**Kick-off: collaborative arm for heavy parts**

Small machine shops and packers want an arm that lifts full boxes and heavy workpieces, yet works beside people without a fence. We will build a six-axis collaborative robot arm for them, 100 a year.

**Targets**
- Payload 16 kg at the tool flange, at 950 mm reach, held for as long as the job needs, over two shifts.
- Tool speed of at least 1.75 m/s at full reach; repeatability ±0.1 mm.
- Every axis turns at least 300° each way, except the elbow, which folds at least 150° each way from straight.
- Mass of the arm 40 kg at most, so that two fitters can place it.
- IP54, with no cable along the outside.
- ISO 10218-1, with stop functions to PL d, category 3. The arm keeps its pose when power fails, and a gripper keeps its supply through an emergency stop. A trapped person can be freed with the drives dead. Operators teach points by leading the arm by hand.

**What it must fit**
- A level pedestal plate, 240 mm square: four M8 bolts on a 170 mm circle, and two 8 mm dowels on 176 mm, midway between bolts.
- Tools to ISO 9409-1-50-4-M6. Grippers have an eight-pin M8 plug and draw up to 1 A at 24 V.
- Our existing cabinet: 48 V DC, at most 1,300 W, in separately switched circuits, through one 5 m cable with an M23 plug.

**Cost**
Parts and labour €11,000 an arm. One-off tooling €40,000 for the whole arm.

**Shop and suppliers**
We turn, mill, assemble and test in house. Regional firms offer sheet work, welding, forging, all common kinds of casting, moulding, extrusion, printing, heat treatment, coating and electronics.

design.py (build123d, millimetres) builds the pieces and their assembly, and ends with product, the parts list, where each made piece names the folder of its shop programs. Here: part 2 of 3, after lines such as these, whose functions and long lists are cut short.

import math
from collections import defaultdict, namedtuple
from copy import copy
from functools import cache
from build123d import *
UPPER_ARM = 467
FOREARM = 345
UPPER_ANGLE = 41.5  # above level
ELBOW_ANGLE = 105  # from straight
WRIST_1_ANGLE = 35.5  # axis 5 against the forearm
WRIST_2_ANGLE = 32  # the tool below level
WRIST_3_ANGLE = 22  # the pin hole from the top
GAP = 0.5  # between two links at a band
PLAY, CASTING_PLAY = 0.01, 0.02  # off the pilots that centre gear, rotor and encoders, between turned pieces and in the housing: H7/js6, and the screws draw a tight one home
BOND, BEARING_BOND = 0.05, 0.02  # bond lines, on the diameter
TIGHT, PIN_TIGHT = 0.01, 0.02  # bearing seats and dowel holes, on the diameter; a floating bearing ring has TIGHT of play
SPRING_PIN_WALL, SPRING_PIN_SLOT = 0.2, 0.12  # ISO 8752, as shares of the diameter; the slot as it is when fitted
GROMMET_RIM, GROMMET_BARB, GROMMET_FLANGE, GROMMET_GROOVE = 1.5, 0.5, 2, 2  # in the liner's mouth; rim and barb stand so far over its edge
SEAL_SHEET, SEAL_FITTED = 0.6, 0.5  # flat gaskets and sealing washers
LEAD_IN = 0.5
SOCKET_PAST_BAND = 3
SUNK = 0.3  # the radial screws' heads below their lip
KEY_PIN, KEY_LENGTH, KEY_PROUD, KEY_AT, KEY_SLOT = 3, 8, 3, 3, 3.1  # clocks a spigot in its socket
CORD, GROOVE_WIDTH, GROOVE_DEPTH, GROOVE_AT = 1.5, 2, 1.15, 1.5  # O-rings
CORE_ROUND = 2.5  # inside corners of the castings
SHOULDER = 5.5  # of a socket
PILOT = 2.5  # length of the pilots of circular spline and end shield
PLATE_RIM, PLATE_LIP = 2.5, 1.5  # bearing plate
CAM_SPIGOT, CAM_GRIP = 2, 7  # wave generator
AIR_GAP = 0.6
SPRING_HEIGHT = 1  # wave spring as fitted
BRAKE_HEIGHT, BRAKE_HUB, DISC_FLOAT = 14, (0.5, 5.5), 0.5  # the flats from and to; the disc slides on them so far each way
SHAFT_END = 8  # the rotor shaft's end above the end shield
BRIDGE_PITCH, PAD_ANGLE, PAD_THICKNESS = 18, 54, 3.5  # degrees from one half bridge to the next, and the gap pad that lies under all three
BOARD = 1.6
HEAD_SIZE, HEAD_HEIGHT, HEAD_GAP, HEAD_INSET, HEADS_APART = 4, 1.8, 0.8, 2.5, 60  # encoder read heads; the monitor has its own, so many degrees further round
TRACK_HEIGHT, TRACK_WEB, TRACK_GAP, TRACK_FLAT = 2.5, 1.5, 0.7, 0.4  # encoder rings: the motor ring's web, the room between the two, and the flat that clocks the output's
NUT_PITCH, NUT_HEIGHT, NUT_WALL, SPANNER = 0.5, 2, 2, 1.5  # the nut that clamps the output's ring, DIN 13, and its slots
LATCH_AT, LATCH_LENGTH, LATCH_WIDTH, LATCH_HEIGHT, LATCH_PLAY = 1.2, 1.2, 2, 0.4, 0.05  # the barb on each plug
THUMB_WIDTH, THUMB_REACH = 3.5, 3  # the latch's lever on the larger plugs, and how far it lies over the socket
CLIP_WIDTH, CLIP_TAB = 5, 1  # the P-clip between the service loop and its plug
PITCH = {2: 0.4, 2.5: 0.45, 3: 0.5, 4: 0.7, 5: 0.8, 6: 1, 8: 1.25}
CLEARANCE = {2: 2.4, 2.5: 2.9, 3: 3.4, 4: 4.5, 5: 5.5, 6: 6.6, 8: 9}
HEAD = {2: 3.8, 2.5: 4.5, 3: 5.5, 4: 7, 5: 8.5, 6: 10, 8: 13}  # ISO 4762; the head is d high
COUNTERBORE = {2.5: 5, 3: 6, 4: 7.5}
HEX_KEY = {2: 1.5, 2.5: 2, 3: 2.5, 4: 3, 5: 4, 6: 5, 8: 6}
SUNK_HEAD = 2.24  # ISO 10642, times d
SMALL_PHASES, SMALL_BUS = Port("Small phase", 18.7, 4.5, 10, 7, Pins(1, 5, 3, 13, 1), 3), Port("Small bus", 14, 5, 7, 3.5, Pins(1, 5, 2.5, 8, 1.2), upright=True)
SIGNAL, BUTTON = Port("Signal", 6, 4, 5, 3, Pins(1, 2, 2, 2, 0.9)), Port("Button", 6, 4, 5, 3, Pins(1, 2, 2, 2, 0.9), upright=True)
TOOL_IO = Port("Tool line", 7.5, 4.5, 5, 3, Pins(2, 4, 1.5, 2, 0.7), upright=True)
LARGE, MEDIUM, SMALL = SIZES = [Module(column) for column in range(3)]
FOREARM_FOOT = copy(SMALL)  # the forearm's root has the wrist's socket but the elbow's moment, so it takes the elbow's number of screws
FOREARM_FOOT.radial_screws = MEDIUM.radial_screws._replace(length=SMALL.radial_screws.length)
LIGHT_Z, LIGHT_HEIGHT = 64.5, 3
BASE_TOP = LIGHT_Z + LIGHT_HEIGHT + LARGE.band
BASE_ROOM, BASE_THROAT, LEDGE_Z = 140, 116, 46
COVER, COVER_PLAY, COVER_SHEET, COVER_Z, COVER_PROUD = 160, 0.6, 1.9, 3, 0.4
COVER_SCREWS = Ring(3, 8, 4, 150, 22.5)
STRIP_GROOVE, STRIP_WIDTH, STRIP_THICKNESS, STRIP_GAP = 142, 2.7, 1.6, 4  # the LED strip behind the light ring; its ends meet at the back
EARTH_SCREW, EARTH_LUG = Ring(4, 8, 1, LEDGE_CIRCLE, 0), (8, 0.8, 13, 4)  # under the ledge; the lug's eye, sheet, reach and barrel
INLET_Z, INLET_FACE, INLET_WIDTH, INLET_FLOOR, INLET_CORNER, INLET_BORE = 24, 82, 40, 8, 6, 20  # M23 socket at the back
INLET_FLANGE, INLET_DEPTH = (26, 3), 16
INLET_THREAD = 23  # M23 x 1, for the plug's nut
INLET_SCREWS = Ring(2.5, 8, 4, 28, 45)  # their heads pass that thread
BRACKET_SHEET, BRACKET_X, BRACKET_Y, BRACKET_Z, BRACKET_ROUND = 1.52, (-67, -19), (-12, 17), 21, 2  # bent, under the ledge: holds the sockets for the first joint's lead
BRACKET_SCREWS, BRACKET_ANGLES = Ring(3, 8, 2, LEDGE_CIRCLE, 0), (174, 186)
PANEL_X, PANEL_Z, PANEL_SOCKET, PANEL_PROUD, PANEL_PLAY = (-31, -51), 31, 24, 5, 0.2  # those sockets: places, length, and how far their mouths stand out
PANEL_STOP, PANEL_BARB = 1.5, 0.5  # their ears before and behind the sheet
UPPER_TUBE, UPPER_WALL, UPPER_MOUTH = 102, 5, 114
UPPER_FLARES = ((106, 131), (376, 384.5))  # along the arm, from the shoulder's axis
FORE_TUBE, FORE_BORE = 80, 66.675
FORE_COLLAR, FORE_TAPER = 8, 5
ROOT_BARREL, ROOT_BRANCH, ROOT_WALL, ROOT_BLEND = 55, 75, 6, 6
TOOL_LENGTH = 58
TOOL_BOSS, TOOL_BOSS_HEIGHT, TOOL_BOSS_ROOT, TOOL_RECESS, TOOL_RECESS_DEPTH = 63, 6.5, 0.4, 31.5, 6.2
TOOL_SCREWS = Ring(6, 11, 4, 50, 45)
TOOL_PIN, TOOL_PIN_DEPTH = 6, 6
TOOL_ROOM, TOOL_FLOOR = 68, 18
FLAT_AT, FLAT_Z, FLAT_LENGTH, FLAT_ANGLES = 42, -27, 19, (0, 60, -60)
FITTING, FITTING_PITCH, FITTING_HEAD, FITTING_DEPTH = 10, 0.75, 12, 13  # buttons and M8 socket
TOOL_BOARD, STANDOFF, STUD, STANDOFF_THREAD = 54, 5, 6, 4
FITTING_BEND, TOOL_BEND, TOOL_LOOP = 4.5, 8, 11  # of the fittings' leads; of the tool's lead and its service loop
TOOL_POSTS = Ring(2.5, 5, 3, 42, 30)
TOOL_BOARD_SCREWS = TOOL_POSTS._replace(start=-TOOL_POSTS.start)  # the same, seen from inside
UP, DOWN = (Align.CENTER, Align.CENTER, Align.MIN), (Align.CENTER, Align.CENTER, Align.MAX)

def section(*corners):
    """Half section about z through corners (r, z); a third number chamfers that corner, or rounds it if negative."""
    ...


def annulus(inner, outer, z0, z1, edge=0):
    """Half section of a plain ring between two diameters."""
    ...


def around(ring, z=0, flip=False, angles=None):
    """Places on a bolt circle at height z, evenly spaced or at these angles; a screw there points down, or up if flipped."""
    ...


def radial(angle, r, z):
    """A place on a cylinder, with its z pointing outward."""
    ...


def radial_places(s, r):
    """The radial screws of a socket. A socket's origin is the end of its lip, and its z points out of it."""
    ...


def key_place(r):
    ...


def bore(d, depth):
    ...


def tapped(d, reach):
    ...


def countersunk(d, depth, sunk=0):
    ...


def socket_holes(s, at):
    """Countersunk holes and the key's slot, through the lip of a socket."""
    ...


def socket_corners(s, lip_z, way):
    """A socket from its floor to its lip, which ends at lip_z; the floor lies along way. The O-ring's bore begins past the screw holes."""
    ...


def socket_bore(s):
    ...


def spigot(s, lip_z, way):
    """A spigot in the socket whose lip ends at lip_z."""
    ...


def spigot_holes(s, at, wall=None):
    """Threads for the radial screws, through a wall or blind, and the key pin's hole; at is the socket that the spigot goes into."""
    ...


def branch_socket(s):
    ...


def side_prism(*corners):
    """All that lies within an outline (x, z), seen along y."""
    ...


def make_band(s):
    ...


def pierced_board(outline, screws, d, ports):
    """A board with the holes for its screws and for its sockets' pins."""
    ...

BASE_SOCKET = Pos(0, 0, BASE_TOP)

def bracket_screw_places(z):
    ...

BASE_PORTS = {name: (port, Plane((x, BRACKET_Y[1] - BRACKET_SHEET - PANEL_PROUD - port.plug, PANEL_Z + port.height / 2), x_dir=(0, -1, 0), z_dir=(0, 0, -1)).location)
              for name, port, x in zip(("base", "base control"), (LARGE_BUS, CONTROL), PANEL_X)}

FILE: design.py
@cache
def make_socket_bracket():
    (left, right), (front, back), t = BRACKET_X, BRACKET_Y, BRACKET_SHEET
    with BuildPart() as bracket:
        with BuildSketch(Plane.YZ.offset(left)) as profile:
            Polygon((front, LEDGE_Z), (front, LEDGE_Z - t), (back - t, LEDGE_Z - t), (back - t, BRACKET_Z), (back, BRACKET_Z), (back, LEDGE_Z), align=None)
            for inset in (0, t):
                fillet(profile.vertices().sort_by_distance((back - inset, LEDGE_Z - inset, 0))[0], 2 * t - inset)
        extrude(amount=right - left)
        fillet(bracket.edges().filter_by(Axis.Z).group_by(Axis.Y)[0] + bracket.edges().filter_by(Axis.Y).group_by(Axis.Z)[0], BRACKET_ROUND)
        with Locations(*bracket_screw_places(LEDGE_Z - t)):
            bore(CLEARANCE[BRACKET_SCREWS.d], t)
        for (port, _), x in zip(BASE_PORTS.values(), PANEL_X):
            with Locations((x, back, PANEL_Z)):
                Box(port.width + PANEL_PLAY, 2 * t, port.height + PANEL_PLAY, mode=Mode.SUBTRACT)
    return bracket.part


@cache
def make_base_cover():
    with BuildPart() as cover:
        Cylinder((COVER - COVER_PLAY) / 2, COVER_SHEET, align=UP)
        with Locations(*around(COVER_SCREWS, flip=True)):
            countersunk(COVER_SCREWS.d, COVER_SHEET, -COVER_PROUD)
    return cover.part


@cache
def make_base_gasket():
    with BuildPart() as gasket:
        with BuildSketch():
            Circle((COVER - COVER_PLAY) / 2)
            Circle(BASE_ROOM / 2, mode=Mode.SUBTRACT)
            with Locations(*around(COVER_SCREWS)):
                Circle(CLEARANCE[COVER_SCREWS.d] / 2, mode=Mode.SUBTRACT)
        extrude(amount=SEAL_SHEET)
    return gasket.part


def light_ring_section():
    """Opal, so that it glows evenly."""
    return annulus(2 * LARGE.lip + 0.2, 2 * LARGE.radius, 0, LIGHT_HEIGHT)


@cache
def make_light_ring():
    with BuildPart() as ring:
        revolve(light_ring_section(), Axis.Z)
    return ring.part


def tube_sockets(near, far):
    """The two sockets that a tube joins, whose lips end at these heights."""
    return Pos(0, 0, near), Pos(0, 0, far) * Rot(180, 0, 0)


UPPER_LIPS = (LARGE.lip_end, UPPER_ARM - MEDIUM.lip_end)
FORE_LIPS = (ROOT_BRANCH + SMALL.band, FOREARM - SMALL.lip_end)


def upper_tube_section():
    (near, far), ((a, b), (c, d)) = UPPER_LIPS, UPPER_FLARES
    tube, inner, mouth = UPPER_TUBE / 2, UPPER_TUBE / 2 - UPPER_WALL, UPPER_MOUTH / 2
    return section((mouth, near - LARGE.depth), *spigot(LARGE, near, -1), (LARGE.spigot / 2, near + GAP), (LARGE.radius, near + GAP), (LARGE.radius, a, -12), (tube, b, -16),
                   (tube, c, -8), (MEDIUM.radius, d, -8), (MEDIUM.radius, far - GAP), (MEDIUM.spigot / 2, far - GAP), *spigot(MEDIUM, far, 1)[::-1],
                   (inner, far + MEDIUM.depth), (inner, b - 5, -16), (mouth, a + 8, -8))


@cache
def make_upper_tube():
    near, far = tube_sockets(*UPPER_LIPS)
    with BuildPart() as tube:
        revolve(upper_tube_section(), Axis.Z)
        spigot_holes(LARGE, near, (LARGE.socket - UPPER_MOUTH) / 2)
        spigot_holes(MEDIUM, far, (MEDIUM.socket - UPPER_TUBE) / 2 + UPPER_WALL)
    return tube.part


def forearm_tube_section():
    s, (near, far), tube, r = SMALL, FORE_LIPS, FORE_TUBE / 2, SMALL.spigot / 2
    a, b = near + GAP + FORE_COLLAR, far - GAP - FORE_COLLAR
    return section((FORE_BORE / 2, near - s.depth, LEAD_IN), *spigot(s, near, -1), (r, near + GAP), (s.radius, near + GAP), (s.radius, a, -5), (tube, a + FORE_TAPER + 1, -5),
                   (tube, b - FORE_TAPER - 1, -5), (s.radius, b, -5), (s.radius, far - GAP), (r, far - GAP), *spigot(s, far, 1)[::-1], (FORE_BORE / 2, far + s.depth, LEAD_IN))


@cache
def make_forearm_tube():
    with BuildPart() as tube:
        revolve(forearm_tube_section(), Axis.Z)
        for s, socket in zip((FOREARM_FOOT, SMALL), tube_sockets(*FORE_LIPS)):
            spigot_holes(s, socket, (s.socket - FORE_BORE) / 2)
    return tube.part


ROOT_SIZES = (MEDIUM, FOREARM_FOOT)
ROOT_SOCKETS = (Pos(0, 0, -ROOT_BARREL - MEDIUM.band) * Rot(180, 0, 0), Plane((FORE_LIPS[0], 0, 0), x_dir=(0, 0, 1), z_dir=(1, 0, 0)).location)


def root_body(inset, barrel, branch):
    """A ball on the elbow's barrel that runs out into the forearm in one hollow curve; inset under the skin, and so long each way."""
    ball, neck = MEDIUM.radius, SMALL.radius
    curve = (ROOT_BRANCH**2 + neck**2 - ball**2) / (2 * (ball - neck))
    tangent = Vector(ROOT_BRANCH, neck + curve).normalized() * (ball - inset)
    with BuildPart() as body:
        with BuildSketch(Plane.XZ):
            with BuildLine():
                RadiusArc((inset - ball, 0), tangent, ball - inset)
                RadiusArc(tangent, (ROOT_BRANCH, neck - inset), -curve - inset)
                Polyline((ROOT_BRANCH, neck - inset), (ROOT_BRANCH + 30, neck - inset), (ROOT_BRANCH + 30, 0), (inset - ball, 0))
            make_face()
        revolve(axis=Axis.X)
        Cylinder(ball - inset, 2 * ball, align=DOWN)
        fillet(body.edges().filter_by(GeomType.BSPLINE), ROOT_BLEND + inset)
        split(bisect_by=Plane.XY.offset(-barrel), keep=Keep.TOP)
        split(bisect_by=Plane.YZ.offset(branch), keep=Keep.BOTTOM)
    return body.part


def root_room(past):
    """The hollow of the forearm root, which leaves a shoulder at each socket and runs so far past its lips."""
    with BuildPart() as room:
        add(root_body(ROOT_WALL, ROOT_BARREL - SOCKET_PAST_BAND - 5, ROOT_BRANCH - SOCKET_PAST_BAND - 6))
        fillet(room.faces().filter_by(GeomType.PLANE).edges(), CORE_ROUND)
        for s, socket in zip(ROOT_SIZES, ROOT_SOCKETS):
            with Locations(socket * Pos(0, 0, past)):
                Cylinder(s.socket / 2 - SHOULDER, past + s.depth + 8, align=DOWN)
    return room.part


@cache
def make_forearm_root():
    with BuildPart() as root:
        add(root_body(0, ROOT_BARREL, ROOT_BRANCH))
        for s, socket in zip(ROOT_SIZES, ROOT_SOCKETS):
            with Locations(socket):
                Cylinder(s.lip, s.band, align=DOWN)
        add(root_room(1), mode=Mode.SUBTRACT)
        for s, socket in zip(ROOT_SIZES, ROOT_SOCKETS):
            revolve(socket * socket_bore(s), Axis(socket), mode=Mode.SUBTRACT)
            socket_holes(s, socket)
    return root.part


TOOL_SOCKET = Pos(0, 0, -TOOL_LENGTH) * Rot(180, 0, 0)


def tool_section():
    s, boss = SMALL, (TOOL_BOSS - 0.02) / 2
    return section((0, -TOOL_FLOOR), (TOOL_ROOM / 2, -TOOL_FLOOR), (TOOL_ROOM / 2, s.depth - TOOL_LENGTH), *socket_corners(s, -TOOL_LENGTH, 1),
                   (s.lip, -TOOL_LENGTH), (s.lip, s.band - TOOL_LENGTH), (s.radius, s.band - TOOL_LENGTH), (s.radius, -TOOL_BOSS_HEIGHT, -3), (boss, -TOOL_BOSS_HEIGHT, -TOOL_BOSS_ROOT), (boss, 0, LEAD_IN),
                   (TOOL_RECESS / 2, 0, LEAD_IN), (TOOL_RECESS / 2, -TOOL_RECESS_DEPTH), (0, -TOOL_RECESS_DEPTH))


@cache
def make_tool_body():
    low, high, ramp = FLAT_Z - FLAT_LENGTH / 2, FLAT_Z + FLAT_LENGTH / 2, SMALL.radius - FLAT_AT + 1
    with BuildPart() as body:
        revolve(tool_section(), Axis.Z)
        with Locations(*[Rot(0, 0, angle) for angle in FLAT_ANGLES]):
            add(side_prism((FLAT_AT, low), (FLAT_AT + ramp, low - ramp), (FLAT_AT + ramp, high + ramp), (FLAT_AT, high)), mode=Mode.SUBTRACT)
        with Locations(*[radial(angle, FLAT_AT, FLAT_Z) for angle in FLAT_ANGLES]):
            bore(FITTING, FITTING_DEPTH)
        with Locations(*around(TOOL_SCREWS)):
            tapped(TOOL_SCREWS.d, TOOL_SCREWS.length)
        with Locations((TOOL_SCREWS.circle / 2, 0, 0)):
            bore(TOOL_PIN, TOOL_PIN_DEPTH)
        with Locations(*around(TOOL_POSTS, -TOOL_FLOOR, flip=True)):
            tapped(TOOL_POSTS.d, STUD)
        socket_holes(SMALL, TOOL_SOCKET)
    return body.part


def tool_board_outline():
    with BuildSketch() as outline:
        Circle(TOOL_BOARD / 2)
    return outline.sketch


@cache
def make_tool_board():
    return pierced_board(tool_board_outline(), around(TOOL_BOARD_SCREWS), TOOL_POSTS.d, TOOL_PORTS)


def upright(port, place):
    """An upright socket that stands on a board at a place: its kind, and the place of its plug's back."""
    return port, place * Pos(0, 0, BOARD + port.socket + port.plug) * Rot(0, -90, 0) * Pos(0, 0, -port.height / 2)


TOOL_BOARD_PLACE = Pos(0, 0, -TOOL_FLOOR - STANDOFF) * Rot(180, 0, 0)
TOOL_PORTS = {"bus": upright(SMALL_BUS, Pos(TOOL_BEND - TOOL_LOOP, -TOOL_BEND - TOOL_LOOP) * Rot(0, 0, 90)),
              **{f"lead {k}": upright(BUTTON if angle else TOOL_IO, Rot(0, 0, -angle) * Pos(FLAT_AT - FITTING_DEPTH - 3 * FITTING_BEND, 0)) for k, angle in enumerate(FLAT_ANGLES)}}


# ================================================================ bought parts
def hex_socket(d, top, depth):
    with BuildPart() as socket:
        with BuildSketch(Plane.XY.offset(top)):
            RegularPolygon(d / 2, 6, major_radius=False)
        extrude(amount=-depth)
    return socket.part


@cache
def make_cap_screw(d, length):
    with BuildPart() as screw:
        revolve(section((0, -length), (d / 2, -length, 0.1 * d), (d / 2, 0), (HEAD[d] / 2, 0), (HEAD[d] / 2, d, 0.08 * d), (0, d)), Axis.Z)
        add(hex_socket(HEX_KEY[d], d, 0.55 * d), mode=Mode.SUBTRACT)
    return screw.part


@cache
def make_sunk_screw(d, length):
    head = SUNK_HEAD * d / 2
    with BuildPart() as screw:
        revolve(section((0, -length), (d / 2, -length, 0.1 * d), (d / 2, d / 2 - head), (head, 0), (0, 0)), Axis.Z)
        add(hex_socket(d / 2 + 0.5, 0, 0.44 * d), mode=Mode.SUBTRACT)
    return screw.part


@cache
def make_dowel(d, length):
    with BuildPart() as pin:
        revolve(section((0, 0), (d / 2, 0, 0.1 * d), (d / 2, length, 0.1 * d), (0, length)), Axis.Z)
    return pin.part


@cache
def make_spring_pin(d, length):
    """As it sits in the flexspline; free, it is 0.4 larger. Its slot lies in the line of the load, and takes up what the two holes are out of line."""
    outer, wall = (d + PIN_TIGHT) / 2, SPRING_PIN_WALL * d
    with BuildPart() as pin:
        revolve(section((outer - wall, 0), (outer, 0, wall / 2), (outer, length, wall / 2), (outer - wall, length)), Axis.Z)
        Box(SPRING_PIN_SLOT * d, d, length, align=(Align.CENTER, Align.MIN, Align.MIN), mode=Mode.SUBTRACT)
    return pin.part


@cache
def make_standoff(d):
    neck = 1.5 * PITCH[d]
    with BuildPart() as standoff:
        with BuildSketch():
            RegularPolygon((d + 2.5) / 2, 6, major_radius=False, rotation=30)
        extrude(amount=STANDOFF)
        revolve(section((0, -STUD), (d / 2, -STUD, 0.3), (d / 2, -neck), (d / 2 - 0.3, -neck), (d / 2 - 0.3, 0), (0, 0)), Axis.Z)
        with Locations((0, 0, STANDOFF)):
            bore(d, STANDOFF_THREAD)
    return standoff.part


@cache
def make_sealing_washer(d):
    with BuildPart() as washer:
        revolve(annulus(d, HEAD[d], 0, SEAL_SHEET), Axis.Z)
    return washer.part


@cache
def make_o_ring(inner, cord):
    with BuildPart() as ring:
        Torus((inner + cord) / 2, cord / 2)
    return ring.part


@cache
def make_lip_seal(size):
    """Its open side, toward the grease, is up."""
    outer, lip, top = size.outer / 2 + 0.1, size.shaft / 2 - 0.15, size.width
    with BuildPart() as seal:
        revolve(section((lip + 1.2, 0), (outer, 0), (outer, top, 0.4), (outer - 1.2, top), (outer - 1.2, 1), (lip + 1.9, 1), (lip + 0.9, top - 0.4), (lip, top - 0.8)), Axis.Z)
    return seal.part


@cache
def make_roller_ring(s, outer):
    p, h, w = s.roller_pitch / 2, s.roller_d * 0.7, s.roller.width
    if outer:
        corners = [(p + 0.25, 0), (s.roller.outer / 2, 0, 0.6), (s.roller.outer / 2, w, 0.6), (p + 0.25, w), (p + 0.25, w / 2 + h), (p + 0.25 + h, w / 2), (p + 0.25, w / 2 - h)]
    else:
        corners = [(s.roller.bore / 2, 0, 0.6), (p - 0.25, 0), (p - 0.25, w / 2 - h), (p, w / 2 - h), (p + h, w / 2), (p, w / 2 + h), (p - 0.25, w / 2 + h), (p - 0.25, w), (s.roller.bore / 2, w, 0.6)]
    with BuildPart() as ring:
        revolve(section(*corners), Axis.Z)
    return ring.part


@cache
def make_ball_ring(bearing, outer):
    a, b, w = bearing.bore / 2, bearing.outer / 2, bearing.width
    split_at, seal_at = a + 0.32 * (b - a), a + 0.68 * (b - a)
    race = [(split_at, 0.3 * w), (split_at - 0.5, 0.4 * w), (split_at - 0.5, 0.6 * w), (split_at, 0.7 * w)]
    if outer:
        corners = [(split_at + 0.03, 0.3), (seal_at, 0.3), (seal_at, 0), (b, 0, 0.3), (b, w, 0.3), (seal_at, w), (seal_at, w - 0.3), (split_at + 0.03, w - 0.3), *[(r + 0.03, z) for r, z in race[::-1]]]
    else:
        corners = [(a, 0, 0.3), (split_at, 0), *race, (split_at, w), (a, w, 0.3)]
    with BuildPart() as ring:
        revolve(section(*corners), Axis.Z)
    return ring.part


@cache
def make_wave_spring(bearing):
    with BuildPart() as spring:
        revolve(annulus(bearing.outer - 4, bearing.outer - 0.4, 0, SPRING_HEIGHT), Axis.Z)
    return spring.part


@cache
def make_circular_spline(s):
    hole, pilot, outer, low, top = s.teeth_d / 2 + 0.2, s.spline_pilot / 2, s.spline[0] / 2, s.spline_z, s.plate_z
    with BuildPart() as spline:
        revolve(section((hole, low - PILOT), (pilot - PLAY / 2, low - PILOT, 0.3), (pilot - PLAY / 2, low), (outer, low, 0.4), (outer, top, 0.4), (pilot, top, 0.3),
                        (pilot, top - PLATE_LIP - 0.2), (hole, top - PLATE_LIP - 0.2)), Axis.Z)
        with Locations(*around(s.spline_screws, top)):
            bore(CLEARANCE[s.spline_screws.d], s.spline[1])
    return spline.part


@cache
def make_flexspline(s):
    teeth, inside, floor, top = s.teeth_d / 2, s.teeth_d / 2 - 1, s.collar_z, s.plate_z - PLATE_LIP - 0.5
    with BuildPart() as cup:
        revolve(section((s.boss_bore / 2, s.hub_top), (s.boss[0] / 2, s.hub_top), (s.boss[0] / 2, floor - 0.7), (inside + 0.5, floor - 0.7, -1.5), (inside + 0.5, s.spline_z - 1),
                        (teeth, s.spline_z), (teeth, top), (inside, top), (inside, floor, -1), (s.boss_bore / 2, floor)), Axis.Z)
        with Locations(*around(s.boss_screws, floor)):
            bore(CLEARANCE[s.boss_screws.d], s.boss[1])
        if s.boss_pins:
            with Locations(*around(s.boss_pins, floor)):
                bore(s.boss_pins.d + PIN_TIGHT, s.boss[1])
    return cup.part


@cache
def make_wave_generator(s):
    outer, hole, spigot_r, collar = s.teeth_d / 2 - 1.1, s.shaft_bore / 2, (s.bore_seal.outer - PLAY) / 2, s.front.bore / 2 + 1.5
    top, seat = s.plate_z - PLATE_LIP - 0.5, s.plate_z - CAM_GRIP
    low, recess, ball = top - s.cam, (s.cam_screws.circle + HEAD[s.cam_screws.d]) / 2 + 0.4, s.teeth_d / 14
    balls, race = outer - 1.2 - ball / 2, 0.42 * ball
    with BuildPart() as cam:
        revolve(section((hole, seat), (recess, seat), (recess, low), (balls - race, low), (balls - race, low + s.cam / 2), (balls + race, low + s.cam / 2), (balls + race, low),
                        (outer, low, 0.3), (outer, top, 0.3), (collar, top), (collar, s.plate_z), (spigot_r, s.plate_z), (spigot_r, s.plate_z + CAM_SPIGOT, 0.3),
                        (hole, s.plate_z + CAM_SPIGOT)), Axis.Z)
        with Locations((0, 0, low + s.cam / 2 - 0.2)):
            with PolarLocations(balls, 23):  # the balls of the flexible bearing
                Cylinder(ball / 2, ball)
        with Locations(*around(s.cam_screws, s.plate_z)):
            bore(CLEARANCE[s.cam_screws.d], CAM_GRIP)
    return cam.part


def stator_slots(s, grow):
    """The slots of a stator, less so much all round."""
    inner, outer = s.stator_bore / 2 + 1.5, s.coils[0] / 2 - 1.5
    with BuildSketch(Plane.XY.offset(s.stack_z)) as slots:
        with PolarLocations((inner + outer) / 2, s.slots[0]):
            Rectangle(outer - inner - grow, math.pi * inner / s.slots[0] - grow)
    return slots.sketch


@cache
def make_stator(s):
    with BuildPart() as stack:
        revolve(annulus(s.stator_bore, s.stator[0], s.stack_z, s.stack_top), Axis.Z)
        extrude(stator_slots(s, 0), amount=s.stator[1], mode=Mode.SUBTRACT)
    return stack.part


@cache
def make_windings(s):
    with BuildPart() as windings:
        for low, high in ((s.stack_z - s.coils[1], s.stack_z), (s.stack_top, s.coil_top)):
            revolve(annulus(s.stator_bore + 2, s.coils[0], low, high, 0.8), Axis.Z)
        extrude(stator_slots(s, 0.1), amount=s.stator[1])
    return windings.part


@cache
def make_rotor(s):
    outer = s.stator_bore / 2 - AIR_GAP
    with BuildPart() as rotor:
        revolve(annulus(s.rotor_bore, 2 * outer, s.stack_z, s.stack_top), Axis.Z)
        with Locations((0, 0, s.stack_z)):
            with PolarLocations(outer, s.slots[1]):  # between the magnets
                Box(outer - s.rotor_bore / 2, 0.6, s.stator[1], align=UP, mode=Mode.SUBTRACT)
    return rotor.part


def brake_disc_radius(s):
    return s.brake_screws.circle / 2 - 2.8


@cache
def make_brake(s):
    """The fixed part: pressure plate, spacer rim, armature and magnet with its springs."""
    outer, hole, room = s.brake[0] / 2, s.brake_seat / 2 + 5, brake_disc_radius(s) + 0.5
    with BuildPart() as brake:
        revolve(section((hole, 0), (outer, 0), (outer, 2), (outer - 0.6, 2), (outer - 0.6, 4.5), (outer, 4.5), (outer, 6.3), (outer - 0.6, 6.3), (outer - 0.6, 6.6), (outer, 6.6),
                        (outer, BRAKE_HEIGHT, 0.3), (hole, BRAKE_HEIGHT), (hole, 4.5), (room, 4.5), (room, 2), (hole, 2)), Axis.Z)
        with Locations(*around(s.brake_screws, BRAKE_HEIGHT)):
            bore(CLEARANCE[s.brake_screws.d], BRAKE_HEIGHT)
            bore(COUNTERBORE[s.brake_screws.d], s.brake_screws.d + 0.2)
    return brake.part


@cache
def make_brake_disc(s):
    low, high = BRAKE_HUB[0] + DISC_FLOAT, BRAKE_HUB[1] - DISC_FLOAT
    hub, disc = s.brake_seat / 2 + 3, brake_disc_radius(s)
    with BuildPart() as rotor:
        revolve(section((0, low), (hub, low), (hub, 2.1), (disc, 2.1), (disc, 4.4), (hub, 4.4), (hub, high), (0, high)), Axis.Z)
        with BuildSketch():
            Circle((s.brake_seat + BOND) / 2)
            Rectangle(s.brake_flats, s.brake_seat + 1, mode=Mode.INTERSECT)
        extrude(amount=high, mode=Mode.SUBTRACT)
    return rotor.part


@cache
def make_motor_track(s):
    """Centred on the rotor shaft's ground end, clocked by its flats, and screwed to its face."""
    top, low, web = s.track_top - s.brake_z, BRAKE_HUB[1], SHAFT_END + TRACK_WEB
    hole, inner, hub, outer = s.shaft_bore / 2, s.tracks[0] / 2 + TRACK_GAP, s.brake_seat / 2 + 4, s.tracks[1] / 2
    with BuildPart() as ring:
        revolve(section((hole, low), (hub, low, 0.3), (hub, top - TRACK_HEIGHT), (outer, top - TRACK_HEIGHT), (outer, top), (inner, top), (inner, web), (hole, web)), Axis.Z)
        with BuildSketch():
            Circle(s.brake_seat / 2)
            Rectangle(s.brake_flats, s.brake_seat + 1, mode=Mode.INTERSECT)
        extrude(amount=SHAFT_END, mode=Mode.SUBTRACT)
        with Locations(*around(s.track_screws, web)):
            bore(CLEARANCE[s.track_screws.d], TRACK_WEB)
    return ring.part

@cache
def make_output_track(s):
    """Centred on the output shaft's ground pilot, clocked by its flat, and clamped against its shoulder by a nut."""
    pilot, recess, outer = s.track_pilot / 2, s.track_pilot / 2 + NUT_WALL + 0.3, s.tracks[0] / 2
    with BuildPart() as ring:
        revolve(section((pilot, s.track_foot, 0.2), (outer, s.track_foot), (outer, s.track_top), (recess, s.track_top, 0.3), (recess, s.nut_z), (pilot, s.nut_z)), Axis.Z)
        with Locations((pilot - TRACK_FLAT + PLAY, 0, s.track_foot)):
            Box(2 * TRACK_FLAT, pilot, s.nut_z - s.track_foot, align=(Align.MIN, Align.CENTER, Align.MIN))
    return ring.part


@cache
def make_track_nut(d):
    with BuildPart() as nut:
        revolve(annulus(d, d + 2 * NUT_WALL, 0, NUT_HEIGHT, 0.2), Axis.Z)
        with Locations((0, 0, NUT_HEIGHT)):
            with PolarLocations(d / 2 + NUT_WALL, 2):
                Box(NUT_WALL, SPANNER, NUT_HEIGHT / 2, align=DOWN, mode=Mode.SUBTRACT)
    return nut.part


@cache
def make_gap_pad(s):
    with BuildPart() as pad:
        revolve(Rot(0, 0, s.bridge_angle - PAD_ANGLE / 2) * annulus(*s.pad, 0, PAD_THICKNESS), Axis.Z, PAD_ANGLE)
    return pad.part


@cache
def make_clip(s, lead_d):
    with BuildPart() as clip:
        with Locations((0, -s.clip_reach, 0)):
            Box(CLIP_WIDTH, s.clip_reach + HEAD[s.board_screws.d] / 2, CLIP_TAB, align=(Align.CENTER, Align.MIN, Align.MIN))
        with Locations(Pos(0, -s.clip_reach, s.clip_r) * Rot(0, 90, 0)):
            Cylinder(s.clip_r, CLIP_WIDTH)
            Cylinder(lead_d / 2, CLIP_WIDTH, mode=Mode.SUBTRACT)
        with Locations((0, 0, CLIP_TAB)):
            bore(s.board_screws.d + 0.2, CLIP_TAB)
    return clip.part


@cache
def make_grommet(size, lead_d):
    """For a hole of this size, as stretched round its lead."""
    hole, neck, outer, top = lead_d / 2, size / 2 + 0.1, size / 2 + GROMMET_RIM, GROMMET_GROOVE + GROMMET_FLANGE
    with BuildPart() as grommet:
        revolve(section((hole, -GROMMET_FLANGE, -0.8), (outer, -GROMMET_FLANGE, -0.8), (outer, 0), (neck, 0), (neck, GROMMET_GROOVE), (size / 2 + GROMMET_BARB, GROMMET_GROOVE), (neck - 0.5, top),
                        (hole, top, -0.5)), Axis.Z)
    return grommet.part


@cache
def make_light_strip():
    inner, gap = STRIP_GROOVE + BOND, math.degrees(2 * STRIP_GAP / STRIP_GROOVE)
    with BuildPart() as strip:
        revolve(Rot(0, 0, 90 + gap / 2) * annulus(inner, inner + 2 * STRIP_THICKNESS, -STRIP_WIDTH / 2, STRIP_WIDTH / 2), Axis.Z, 360 - gap)
    return strip.part


@cache
def make_earth_lug():
    eye, sheet, reach, barrel = EARTH_LUG
    with BuildPart() as lug:
        with BuildSketch():
            Circle(eye / 2)
            Rectangle(reach, barrel, align=(Align.MAX, Align.CENTER))
            Circle(CLEARANCE[EARTH_SCREW.d] / 2, mode=Mode.SUBTRACT)
        extrude(amount=sheet)
        with Locations(Pos(-reach, 0, barrel / 2 + 0.1) * Rot(0, 90, 0)):
            Cylinder(barrel / 2 - 0.1, reach / 2, align=UP)
    return lug.part


@cache
def make_read_head():
    with BuildPart() as head:
        Box(HEAD_SIZE, HEAD_SIZE, HEAD_HEIGHT, align=DOWN)
    return head.part


def plug_nose(port, play):
    """The part of a plug that enters its socket; one corner is cut off as the key."""
    w, h = port.width / 2 - 0.7 + play, port.height - 0.7 + play
    with BuildSketch(Plane.YZ.offset(-port.plug)) as nose:
        Polygon((-w, 0.7 - play), (w, 0.7 - play), (w, h - 1), (w - 1, h), (-w, h), align=None)
    return nose.sketch


def nose_length(port):
    return 0.6 * (port.socket - port.tails)


def socket_body(port, length):
    with BuildPart() as socket:
        with Locations((-port.plug, 0, 0)):
            Box(length, port.width, port.height, align=(Align.MAX, Align.CENTER, Align.MIN))
        extrude(plug_nose(port, 0.03), amount=-nose_length(port), mode=Mode.SUBTRACT)
        with Locations((LATCH_PLAY - port.plug - LATCH_AT, 0, port.height)):  # the latch's window
            Box(LATCH_LENGTH + 2 * LATCH_PLAY, LATCH_WIDTH + 2 * LATCH_PLAY, 1, align=(Align.MAX, Align.CENTER, Align.MAX), mode=Mode.SUBTRACT)
    return socket.part


@cache
def make_socket(port):
    with BuildPart() as socket:
        add(socket_body(port, port.socket - port.tails))
        if port.tails:
            with Locations((-port.plug - port.socket, 0, 0)):
                Box(port.tails, (port.pins.poles - 1) * port.pins.pitch + port.pins.hole, 0.8 * port.height, align=(Align.MIN, Align.CENTER, Align.MIN))
    return socket.part


@cache
def make_panel_socket(port):
    """The same socket for wires, with ears that snap into a sheet."""
    sheet, side = -port.plug - PANEL_PROUD, port.width / 2
    behind = sheet - BRACKET_SHEET - LATCH_PLAY
    with BuildPart() as socket:
        add(socket_body(port, PANEL_SOCKET))
        with BuildSketch(Plane.XY.offset(port.height / 2)):
            with Locations((sheet, 0)):
                Rectangle(PANEL_STOP, port.width + 2 * PANEL_STOP, align=(Align.MIN, Align.CENTER))
            Polygon((behind, side + PANEL_BARB), (behind - 4 * PANEL_BARB, side), (behind - 4 * PANEL_BARB, -side), (behind, -side - PANEL_BARB), align=None)
            Rectangle(4 * PANEL_SOCKET, port.width - 0.2, mode=Mode.SUBTRACT)
        extrude(amount=port.height / 4, both=True)
    return socket.part


@cache
def make_plug(port):
    with BuildPart() as plug:
        with Locations((0, 0, 0.3)):
            Box(port.plug, port.width - 0.6, port.height - 0.6, align=(Align.MAX, Align.CENTER, Align.MIN))
        extrude(plug_nose(port, 0), amount=0.2 - nose_length(port))
        back, top = -port.plug - LATCH_AT, port.height - 0.7
        extrude(section((back, top), (back, top + LATCH_HEIGHT), (back - LATCH_LENGTH, top)), amount=LATCH_WIDTH / 2, both=True)
        if port.latch:
            root, tip, under, over = -port.plug / 2, -port.plug - THUMB_REACH, port.height + 0.2, port.height + port.latch
            extrude(section((-1, over), (tip, under + port.latch / 2), (tip, under), (root - 1, under), (root - 1, top), (root + 1, top), (root + 1, under), (-1, over - 1)), amount=THUMB_WIDTH / 2, both=True)
    return plug.part


def inlet_outline():
    with BuildSketch() as outline:
        RectangleRounded(INLET_FLANGE[0], INLET_FLANGE[0], 3)
        Circle(INLET_BORE / 2 - 0.1, mode=Mode.SUBTRACT)
        with Locations(*around(INLET_SCREWS)):
            Circle(CLEARANCE[INLET_SCREWS.d] / 2, mode=Mode.SUBTRACT)
    return outline.sketch


@cache
def make_inlet_gasket():
    with BuildPart() as gasket:
        extrude(inlet_outline(), amount=SEAL_SHEET)
    return gasket.part


@cache
def make_inlet():
    flange, thread = INLET_FLANGE[1], INLET_THREAD / 2
    with BuildPart() as inlet:
        extrude(inlet_outline(), amount=flange)
        revolve(section((0, -INLET_DEPTH), (INLET_BORE / 2 - 0.1, -INLET_DEPTH, LEAD_IN), (INLET_BORE / 2 - 0.1, flange), (10.5, flange), (10.5, 9), (thread, 9), (thread, 18, LEAD_IN), (9, 18), (9, 6), (0, 6)), Axis.Z)
        with Locations((0, 0, 6)):
            with PolarLocations(5.5, 9):  # its contacts
                Cylinder(0.9, 9, align=UP)
    return inlet.part


def fitting_section(hole, depth):
    """Head and threaded barrel of a part that screws into a flat of the tool body."""
    barrel, head = FITTING / 2, FITTING_HEAD / 2
    return section((0, -FITTING_DEPTH), (barrel - 1, -FITTING_DEPTH), (barrel - 1, -9), (barrel, -9), (barrel, 0), (head, 0), (head, 2, 0.7), (hole / 2, 2), (hole / 2, 2 - depth), (0, 2 - depth))


@cache
def make_button():
    with BuildPart() as barrel:
        revolve(fitting_section(8, 5), Axis.Z)
    return barrel.part


@cache
def make_button_key():
    with BuildPart() as key:
        revolve(section((0, -3), (1.5, -3), (1.5, -1.5), (3.95, -1.5), (3.95, 3, -1.2), (0, 3)), Axis.Z)
    return key.part


@cache
def make_tool_socket():
    with BuildPart() as shell:
        revolve(fitting_section(8, 8), Axis.Z)
    return shell.part


@cache
def make_tool_socket_insert():
    with BuildPart() as insert:
        with Locations((0, 0, -6)):
            Cylinder(4, 2, align=UP)
            Cylinder(2.7, 7.5, align=UP)
        with Locations((0, 0, 1.5)):
            bore(0.7, 4)
            with PolarLocations(1.7, 7):
                bore(0.7, 4)
    return insert.part


# ================================================================ where the joints stand
def along(angle):
    return Vector(math.cos(math.radians(angle)), 0, math.sin(math.radians(angle)))


def frame(origin, x, z):
    return Plane(origin, x_dir=x, z_dir=z).location


BACK = Vector(0, 1, 0)
UPPER_WAY, FORE_WAY, WRIST_WAY = along(UPPER_ANGLE), along(UPPER_ANGLE + ELBOW_ANGLE), along(UPPER_ANGLE + ELBOW_ANGLE + WRIST_1_ANGLE)
TOOL_WAY = (-BACK).rotate(Axis((0, 0, 0), WRIST_WAY), -WRIST_2_ANGLE)
WRIST_STEP = SMALL.lip_end + GAP + SMALL.height

BASE_JOINT = frame((0, 0, BASE_TOP + GAP), -BACK, (0, 0, 1))
SHOULDER_JOINT = BASE_JOINT * branch_socket(LARGE) * Pos(0, 0, GAP) * Rot(0, 0, UPPER_ANGLE - 90)
SHOULDER_POINT = (SHOULDER_JOINT * Pos(0, 0, LARGE.height)).position
UPPER_PLACE = frame(SHOULDER_POINT, -BACK, UPPER_WAY)
ELBOW_JOINT = frame(SHOULDER_POINT + UPPER_WAY * UPPER_ARM + BACK * MEDIUM.height, -UPPER_WAY, -BACK)
ROOT_POINT = ELBOW_JOINT.position + BACK * (GAP + MEDIUM.band + ROOT_BARREL)
ROOT_PLACE = frame(ROOT_POINT, FORE_WAY, BACK)
FORE_PLACE = frame(ROOT_POINT, BACK, FORE_WAY)
WRIST_1_POINT = ROOT_POINT + FORE_WAY * FOREARM
WRIST_2_POINT = WRIST_1_POINT - BACK * WRIST_STEP
WRIST_3_POINT = WRIST_2_POINT + WRIST_WAY * WRIST_STEP
WRIST_1_JOINT = frame(WRIST_1_POINT - BACK * SMALL.height, -FORE_WAY, BACK)
WRIST_2_JOINT = frame(WRIST_2_POINT + WRIST_WAY * SMALL.height, BACK, -WRIST_WAY)
WRIST_3_JOINT = frame(WRIST_3_POINT + TOOL_WAY * SMALL.height, -WRIST_WAY, -TOOL_WAY)
TOOL_PLACE = frame(WRIST_3_POINT + TOOL_WAY * (SMALL.height + GAP + TOOL_LENGTH), WRIST_WAY.cross(TOOL_WAY), TOOL_WAY) * Rot(0, 0, WRIST_3_ANGLE)

# A joint: its size, its housing's place and link, the socket that its output flange sits in, and that socket's link.
Joint = namedtuple("Joint", "name size place link socket output turn")
JOINTS = [
    Joint("base", LARGE, BASE_JOINT, "shoulder block", BASE_SOCKET, "base", (-360, 360)),
    Joint("shoulder", LARGE, SHOULDER_JOINT, "upper arm", BASE_JOINT * branch_socket(LARGE), "shoulder block", (-360 - UPPER_ANGLE, 360 - UPPER_ANGLE)),
    # Over the elbow's last 4 degrees the wrist can meet the upper tube; the controller guards this as it does the floor and the other links.
    Joint("elbow", MEDIUM, ELBOW_JOINT, "upper arm", ROOT_PLACE * ROOT_SOCKETS[0], "forearm", (-165 - ELBOW_ANGLE, 165 - ELBOW_ANGLE)),
    Joint("wrist 1", SMALL, WRIST_1_JOINT, "forearm", WRIST_2_JOINT * branch_socket(SMALL), "first wrist link", (WRIST_1_ANGLE - 360, WRIST_1_ANGLE + 360)),
    Joint("wrist 2", SMALL, WRIST_2_JOINT, "first wrist link", WRIST_3_JOINT * branch_socket(SMALL), "second wrist link", (-360 - WRIST_2_ANGLE, 360 - WRIST_2_ANGLE)),
    Joint("wrist 3", SMALL, WRIST_3_JOINT, "second wrist link", TOOL_PLACE * TOOL_SOCKET, "tool end", (WRIST_3_ANGLE - 360, WRIST_3_ANGLE + 360)),
]


# ================================================================ the parts list, filled in as the arm is put together
pieces, shapes, places, bodies = {}, {}, defaultdict(list), defaultdict(list)
joins, joints, couples, drives, cables, order = [], [], [], [], [], []
BLACK, GREY, GREEN, DARK = "#303233 paint", "grey anodised aluminium", "#2fd98a rubber", "#1b1c1d rubber"


def made(name, make, material, finish, *size, folder=None):
    shapes[name] = lambda: make(*size)
    pieces[name] = {"folder": folder or name.lower().replace(" ", "_"), "material": material, "finish": finish}
    return name


def bought(name, make, sold_as, *size, **facts):
    shapes[name] = lambda: make(*size)
    pieces[name] = {"bought": sold_as, **facts}
    return name


def put(name, body, place):
    """Adds a copy of a piece to a body, and gives the copy's name."""
    places[name].append(place)
    bodies[body].append(f"{name}-{len(places[name])}")
    return bodies[body][-1]


def copies(name):
    return [place * shapes[name]() for place in places[name]]


def xyz(vector):
    return [round(v, 4) for v in vector]


def point(place, *local):
    return xyz((place * Pos(*local)).position)


def way(place, *local):
    return xyz((place * Pos(*local)).position - place.position)


def step(names, place, side, travel):
    """The copies come along the z of a place, from above (1) or from below (-1)."""
    return {"put": [names] if isinstance(names, str) else names, "from": way(place, 0, 0, side), "travel": travel}


def screws(ring, body, at, z, flip=False, travel=60, sunk=False):
    """A ring of screws whose heads bear at height z of a place, and the step that drives them."""
    return step([put(screw(ring, sunk), body, at * place) for place in around(ring, z, flip)], at, -1 if flip else 1, travel)


def screw(ring, sunk):
    """Grade 12.9 (countersunk 10.9), set with thread-locking compound, which also seals the threads that go through a tube's wall."""
    size = f"M{ring.d}x{ring.length}"
    if sunk:
        return bought(f"Countersunk screw {size}", make_sunk_screw, f"ISO10642 {size}", ring.d, ring.length)
    return bought(f"Cap screw {size}", make_cap_screw, f"ISO4762 {size}", ring.d, ring.length)


def dowel(d, length):
    return bought(f"Dowel pin {d}x{length}", make_dowel, f"ISO2338 {d}x{length}", d, length)


def spring_pin(d, length):
    return bought(f"Spring pin {d}x{length}", make_spring_pin, f"slotted spring pin ISO 8752 {d} x {length}, heavy duty", d, length,
                  material="spring steel", finish="oiled spring steel", grams=round(0.0037 * d * d * length, 1))


def o_ring(inner, cord):
    return bought(f"O-ring {inner:g}x{cord}", make_o_ring, f"ORING {inner:g}x{cord}", inner, cord)


def thread(d, start, end, male=False, pitch=None):
    return {"male": male, "d": d, "pitch": pitch or PITCH[d], "from": xyz(start), "to": xyz(end)}


def standoffs(ring, body, at, z):
    d = ring.d
    name = bought(f"Standoff M{d}", make_standoff, f"male-female hexagon standoff M{d} x {STANDOFF} + {STUD}, {d + 2.5:g} across flats, brass", d, material="brass", finish="brass", grams=round(0.45 * d, 1),
                  threads=[thread(d, (0, 0, -1.5 * PITCH[d]), (0, 0, -STUD), male=True), thread(d, (0, 0, STANDOFF), (0, 0, STANDOFF - STANDOFF_THREAD))])
    return step([put(name, body, at * place) for place in around(ring, z)], at, 1, 60)


def lip_seal(name, size, rubber, body, place):
    sold_as = f"slim rotary shaft seal {size.shaft} x {size.outer} x {size.width}, {rubber}"
    return put(bought(name, make_lip_seal, sold_as, size, material=f"rubber {rubber}", finish="black rubber", grams=round(size.outer / 17, 1)), body, place)


def ball_bearing(bearing, place, inner_body, outer_body):
    sold_as = f"ball bearing {bearing.name}-2RZ, {bearing.bore} x {bearing.outer} x {bearing.width}, with non-contact seals"
    return [put(bought(f"Bearing {bearing.name} {ring} ring", make_ball_ring, sold_as, bearing, ring == "outer", material="bearing steel", finish="ground steel", grams=round(share * bearing.grams, 1)), body, place)
            for ring, body, share in (("inner", inner_body, 0.35), ("outer", outer_body, 0.65))]


def connector(port, kind=None):
    """Crimp contacts latch in the plug's housing, so a lead is threaded bare and gets its plug afterwards."""
    pins, kind = port.pins, kind or f"board connector, {'upright' if port.upright else 'right-angle'}"
    return f"keyed and latched {kind}, with crimp contacts: {pins.rows} x {pins.poles} poles of {pins.amps} A at {pins.pitch} pitch"


def housing_facts(port):
    return dict(material="PA6-GF30", grams=round(port.width * port.height * port.socket / 600, 1))


def plug_in(port, socket, body, place, clear):
    """A plug in its socket, and the step that brings it there from the open, which lies so far along clear."""
    plug = put(bought(f"{port.name} plug", make_plug, connector(port), port, finish="#e0b020 plastic", **housing_facts(port)), body, place)
    joins.append([plug, socket, "snap"])
    return {"put": [plug], "path": [way(place, nose_length(port) + 0.5, 0, 0), clear]}


def board_with_sockets(name, ports, body, at):
    """A board with its sockets soldered on: the board's copy, the steps that build it, and the step that plugs each socket once it is in."""
    board, sockets, plugs = put(name, body, at), [], {}
    for key, (port, place) in ports.items():
        sockets.append(put(bought(f"{port.name} socket", make_socket, connector(port), port, finish="#e8e4d8 plastic", **housing_facts(port)), body, at * place))
        joins.append([sockets[-1], board, "solder"])
        plugs[key] = plug_in(port, sockets[-1], body, at * place, way(at, 0, 0, 30))
    return board, [{"put": [board]}, step(sockets, at, 1, 15)], plugs


def dress_spigot(s, socket, body, owner):
    """The O-ring and the key pin on a spigot that goes into that socket."""
    ring = o_ring(s.tip_bore - 2 * CORD, CORD)
    at = socket * key_place(s.socket / 2 + KEY_PROUD - KEY_LENGTH)
    key = put(dowel(KEY_PIN, KEY_LENGTH), body, at)
    joins.append([key, owner, "press"])
    return [step(put(ring, body, socket * Pos(0, 0, GROOVE_AT + GROOVE_WIDTH / 2 - s.depth)), socket, -1, 10), step(key, at, 1, 15)]


def close_socket(s, socket, body, owner, colour):
    """The radial screws of a socket, one by one, and the band that is stretched over them."""
    steps = [step(put(screw(s.radial_screws, True), body, socket * place), socket * place, 1, 20) for place in radial_places(s, s.lip - SUNK)]
    name = made(f"{s.name} {'green' if colour == GREEN else 'dark'} band", make_band, "silicone", colour, s, folder=f"{s.name.lower()}_band")
    band = put(name, body, socket)
    joins.append([band, owner, "press"])  # its own stretch holds it on the lip
    return steps + [{"put": [band], "in_place": "opened"}]
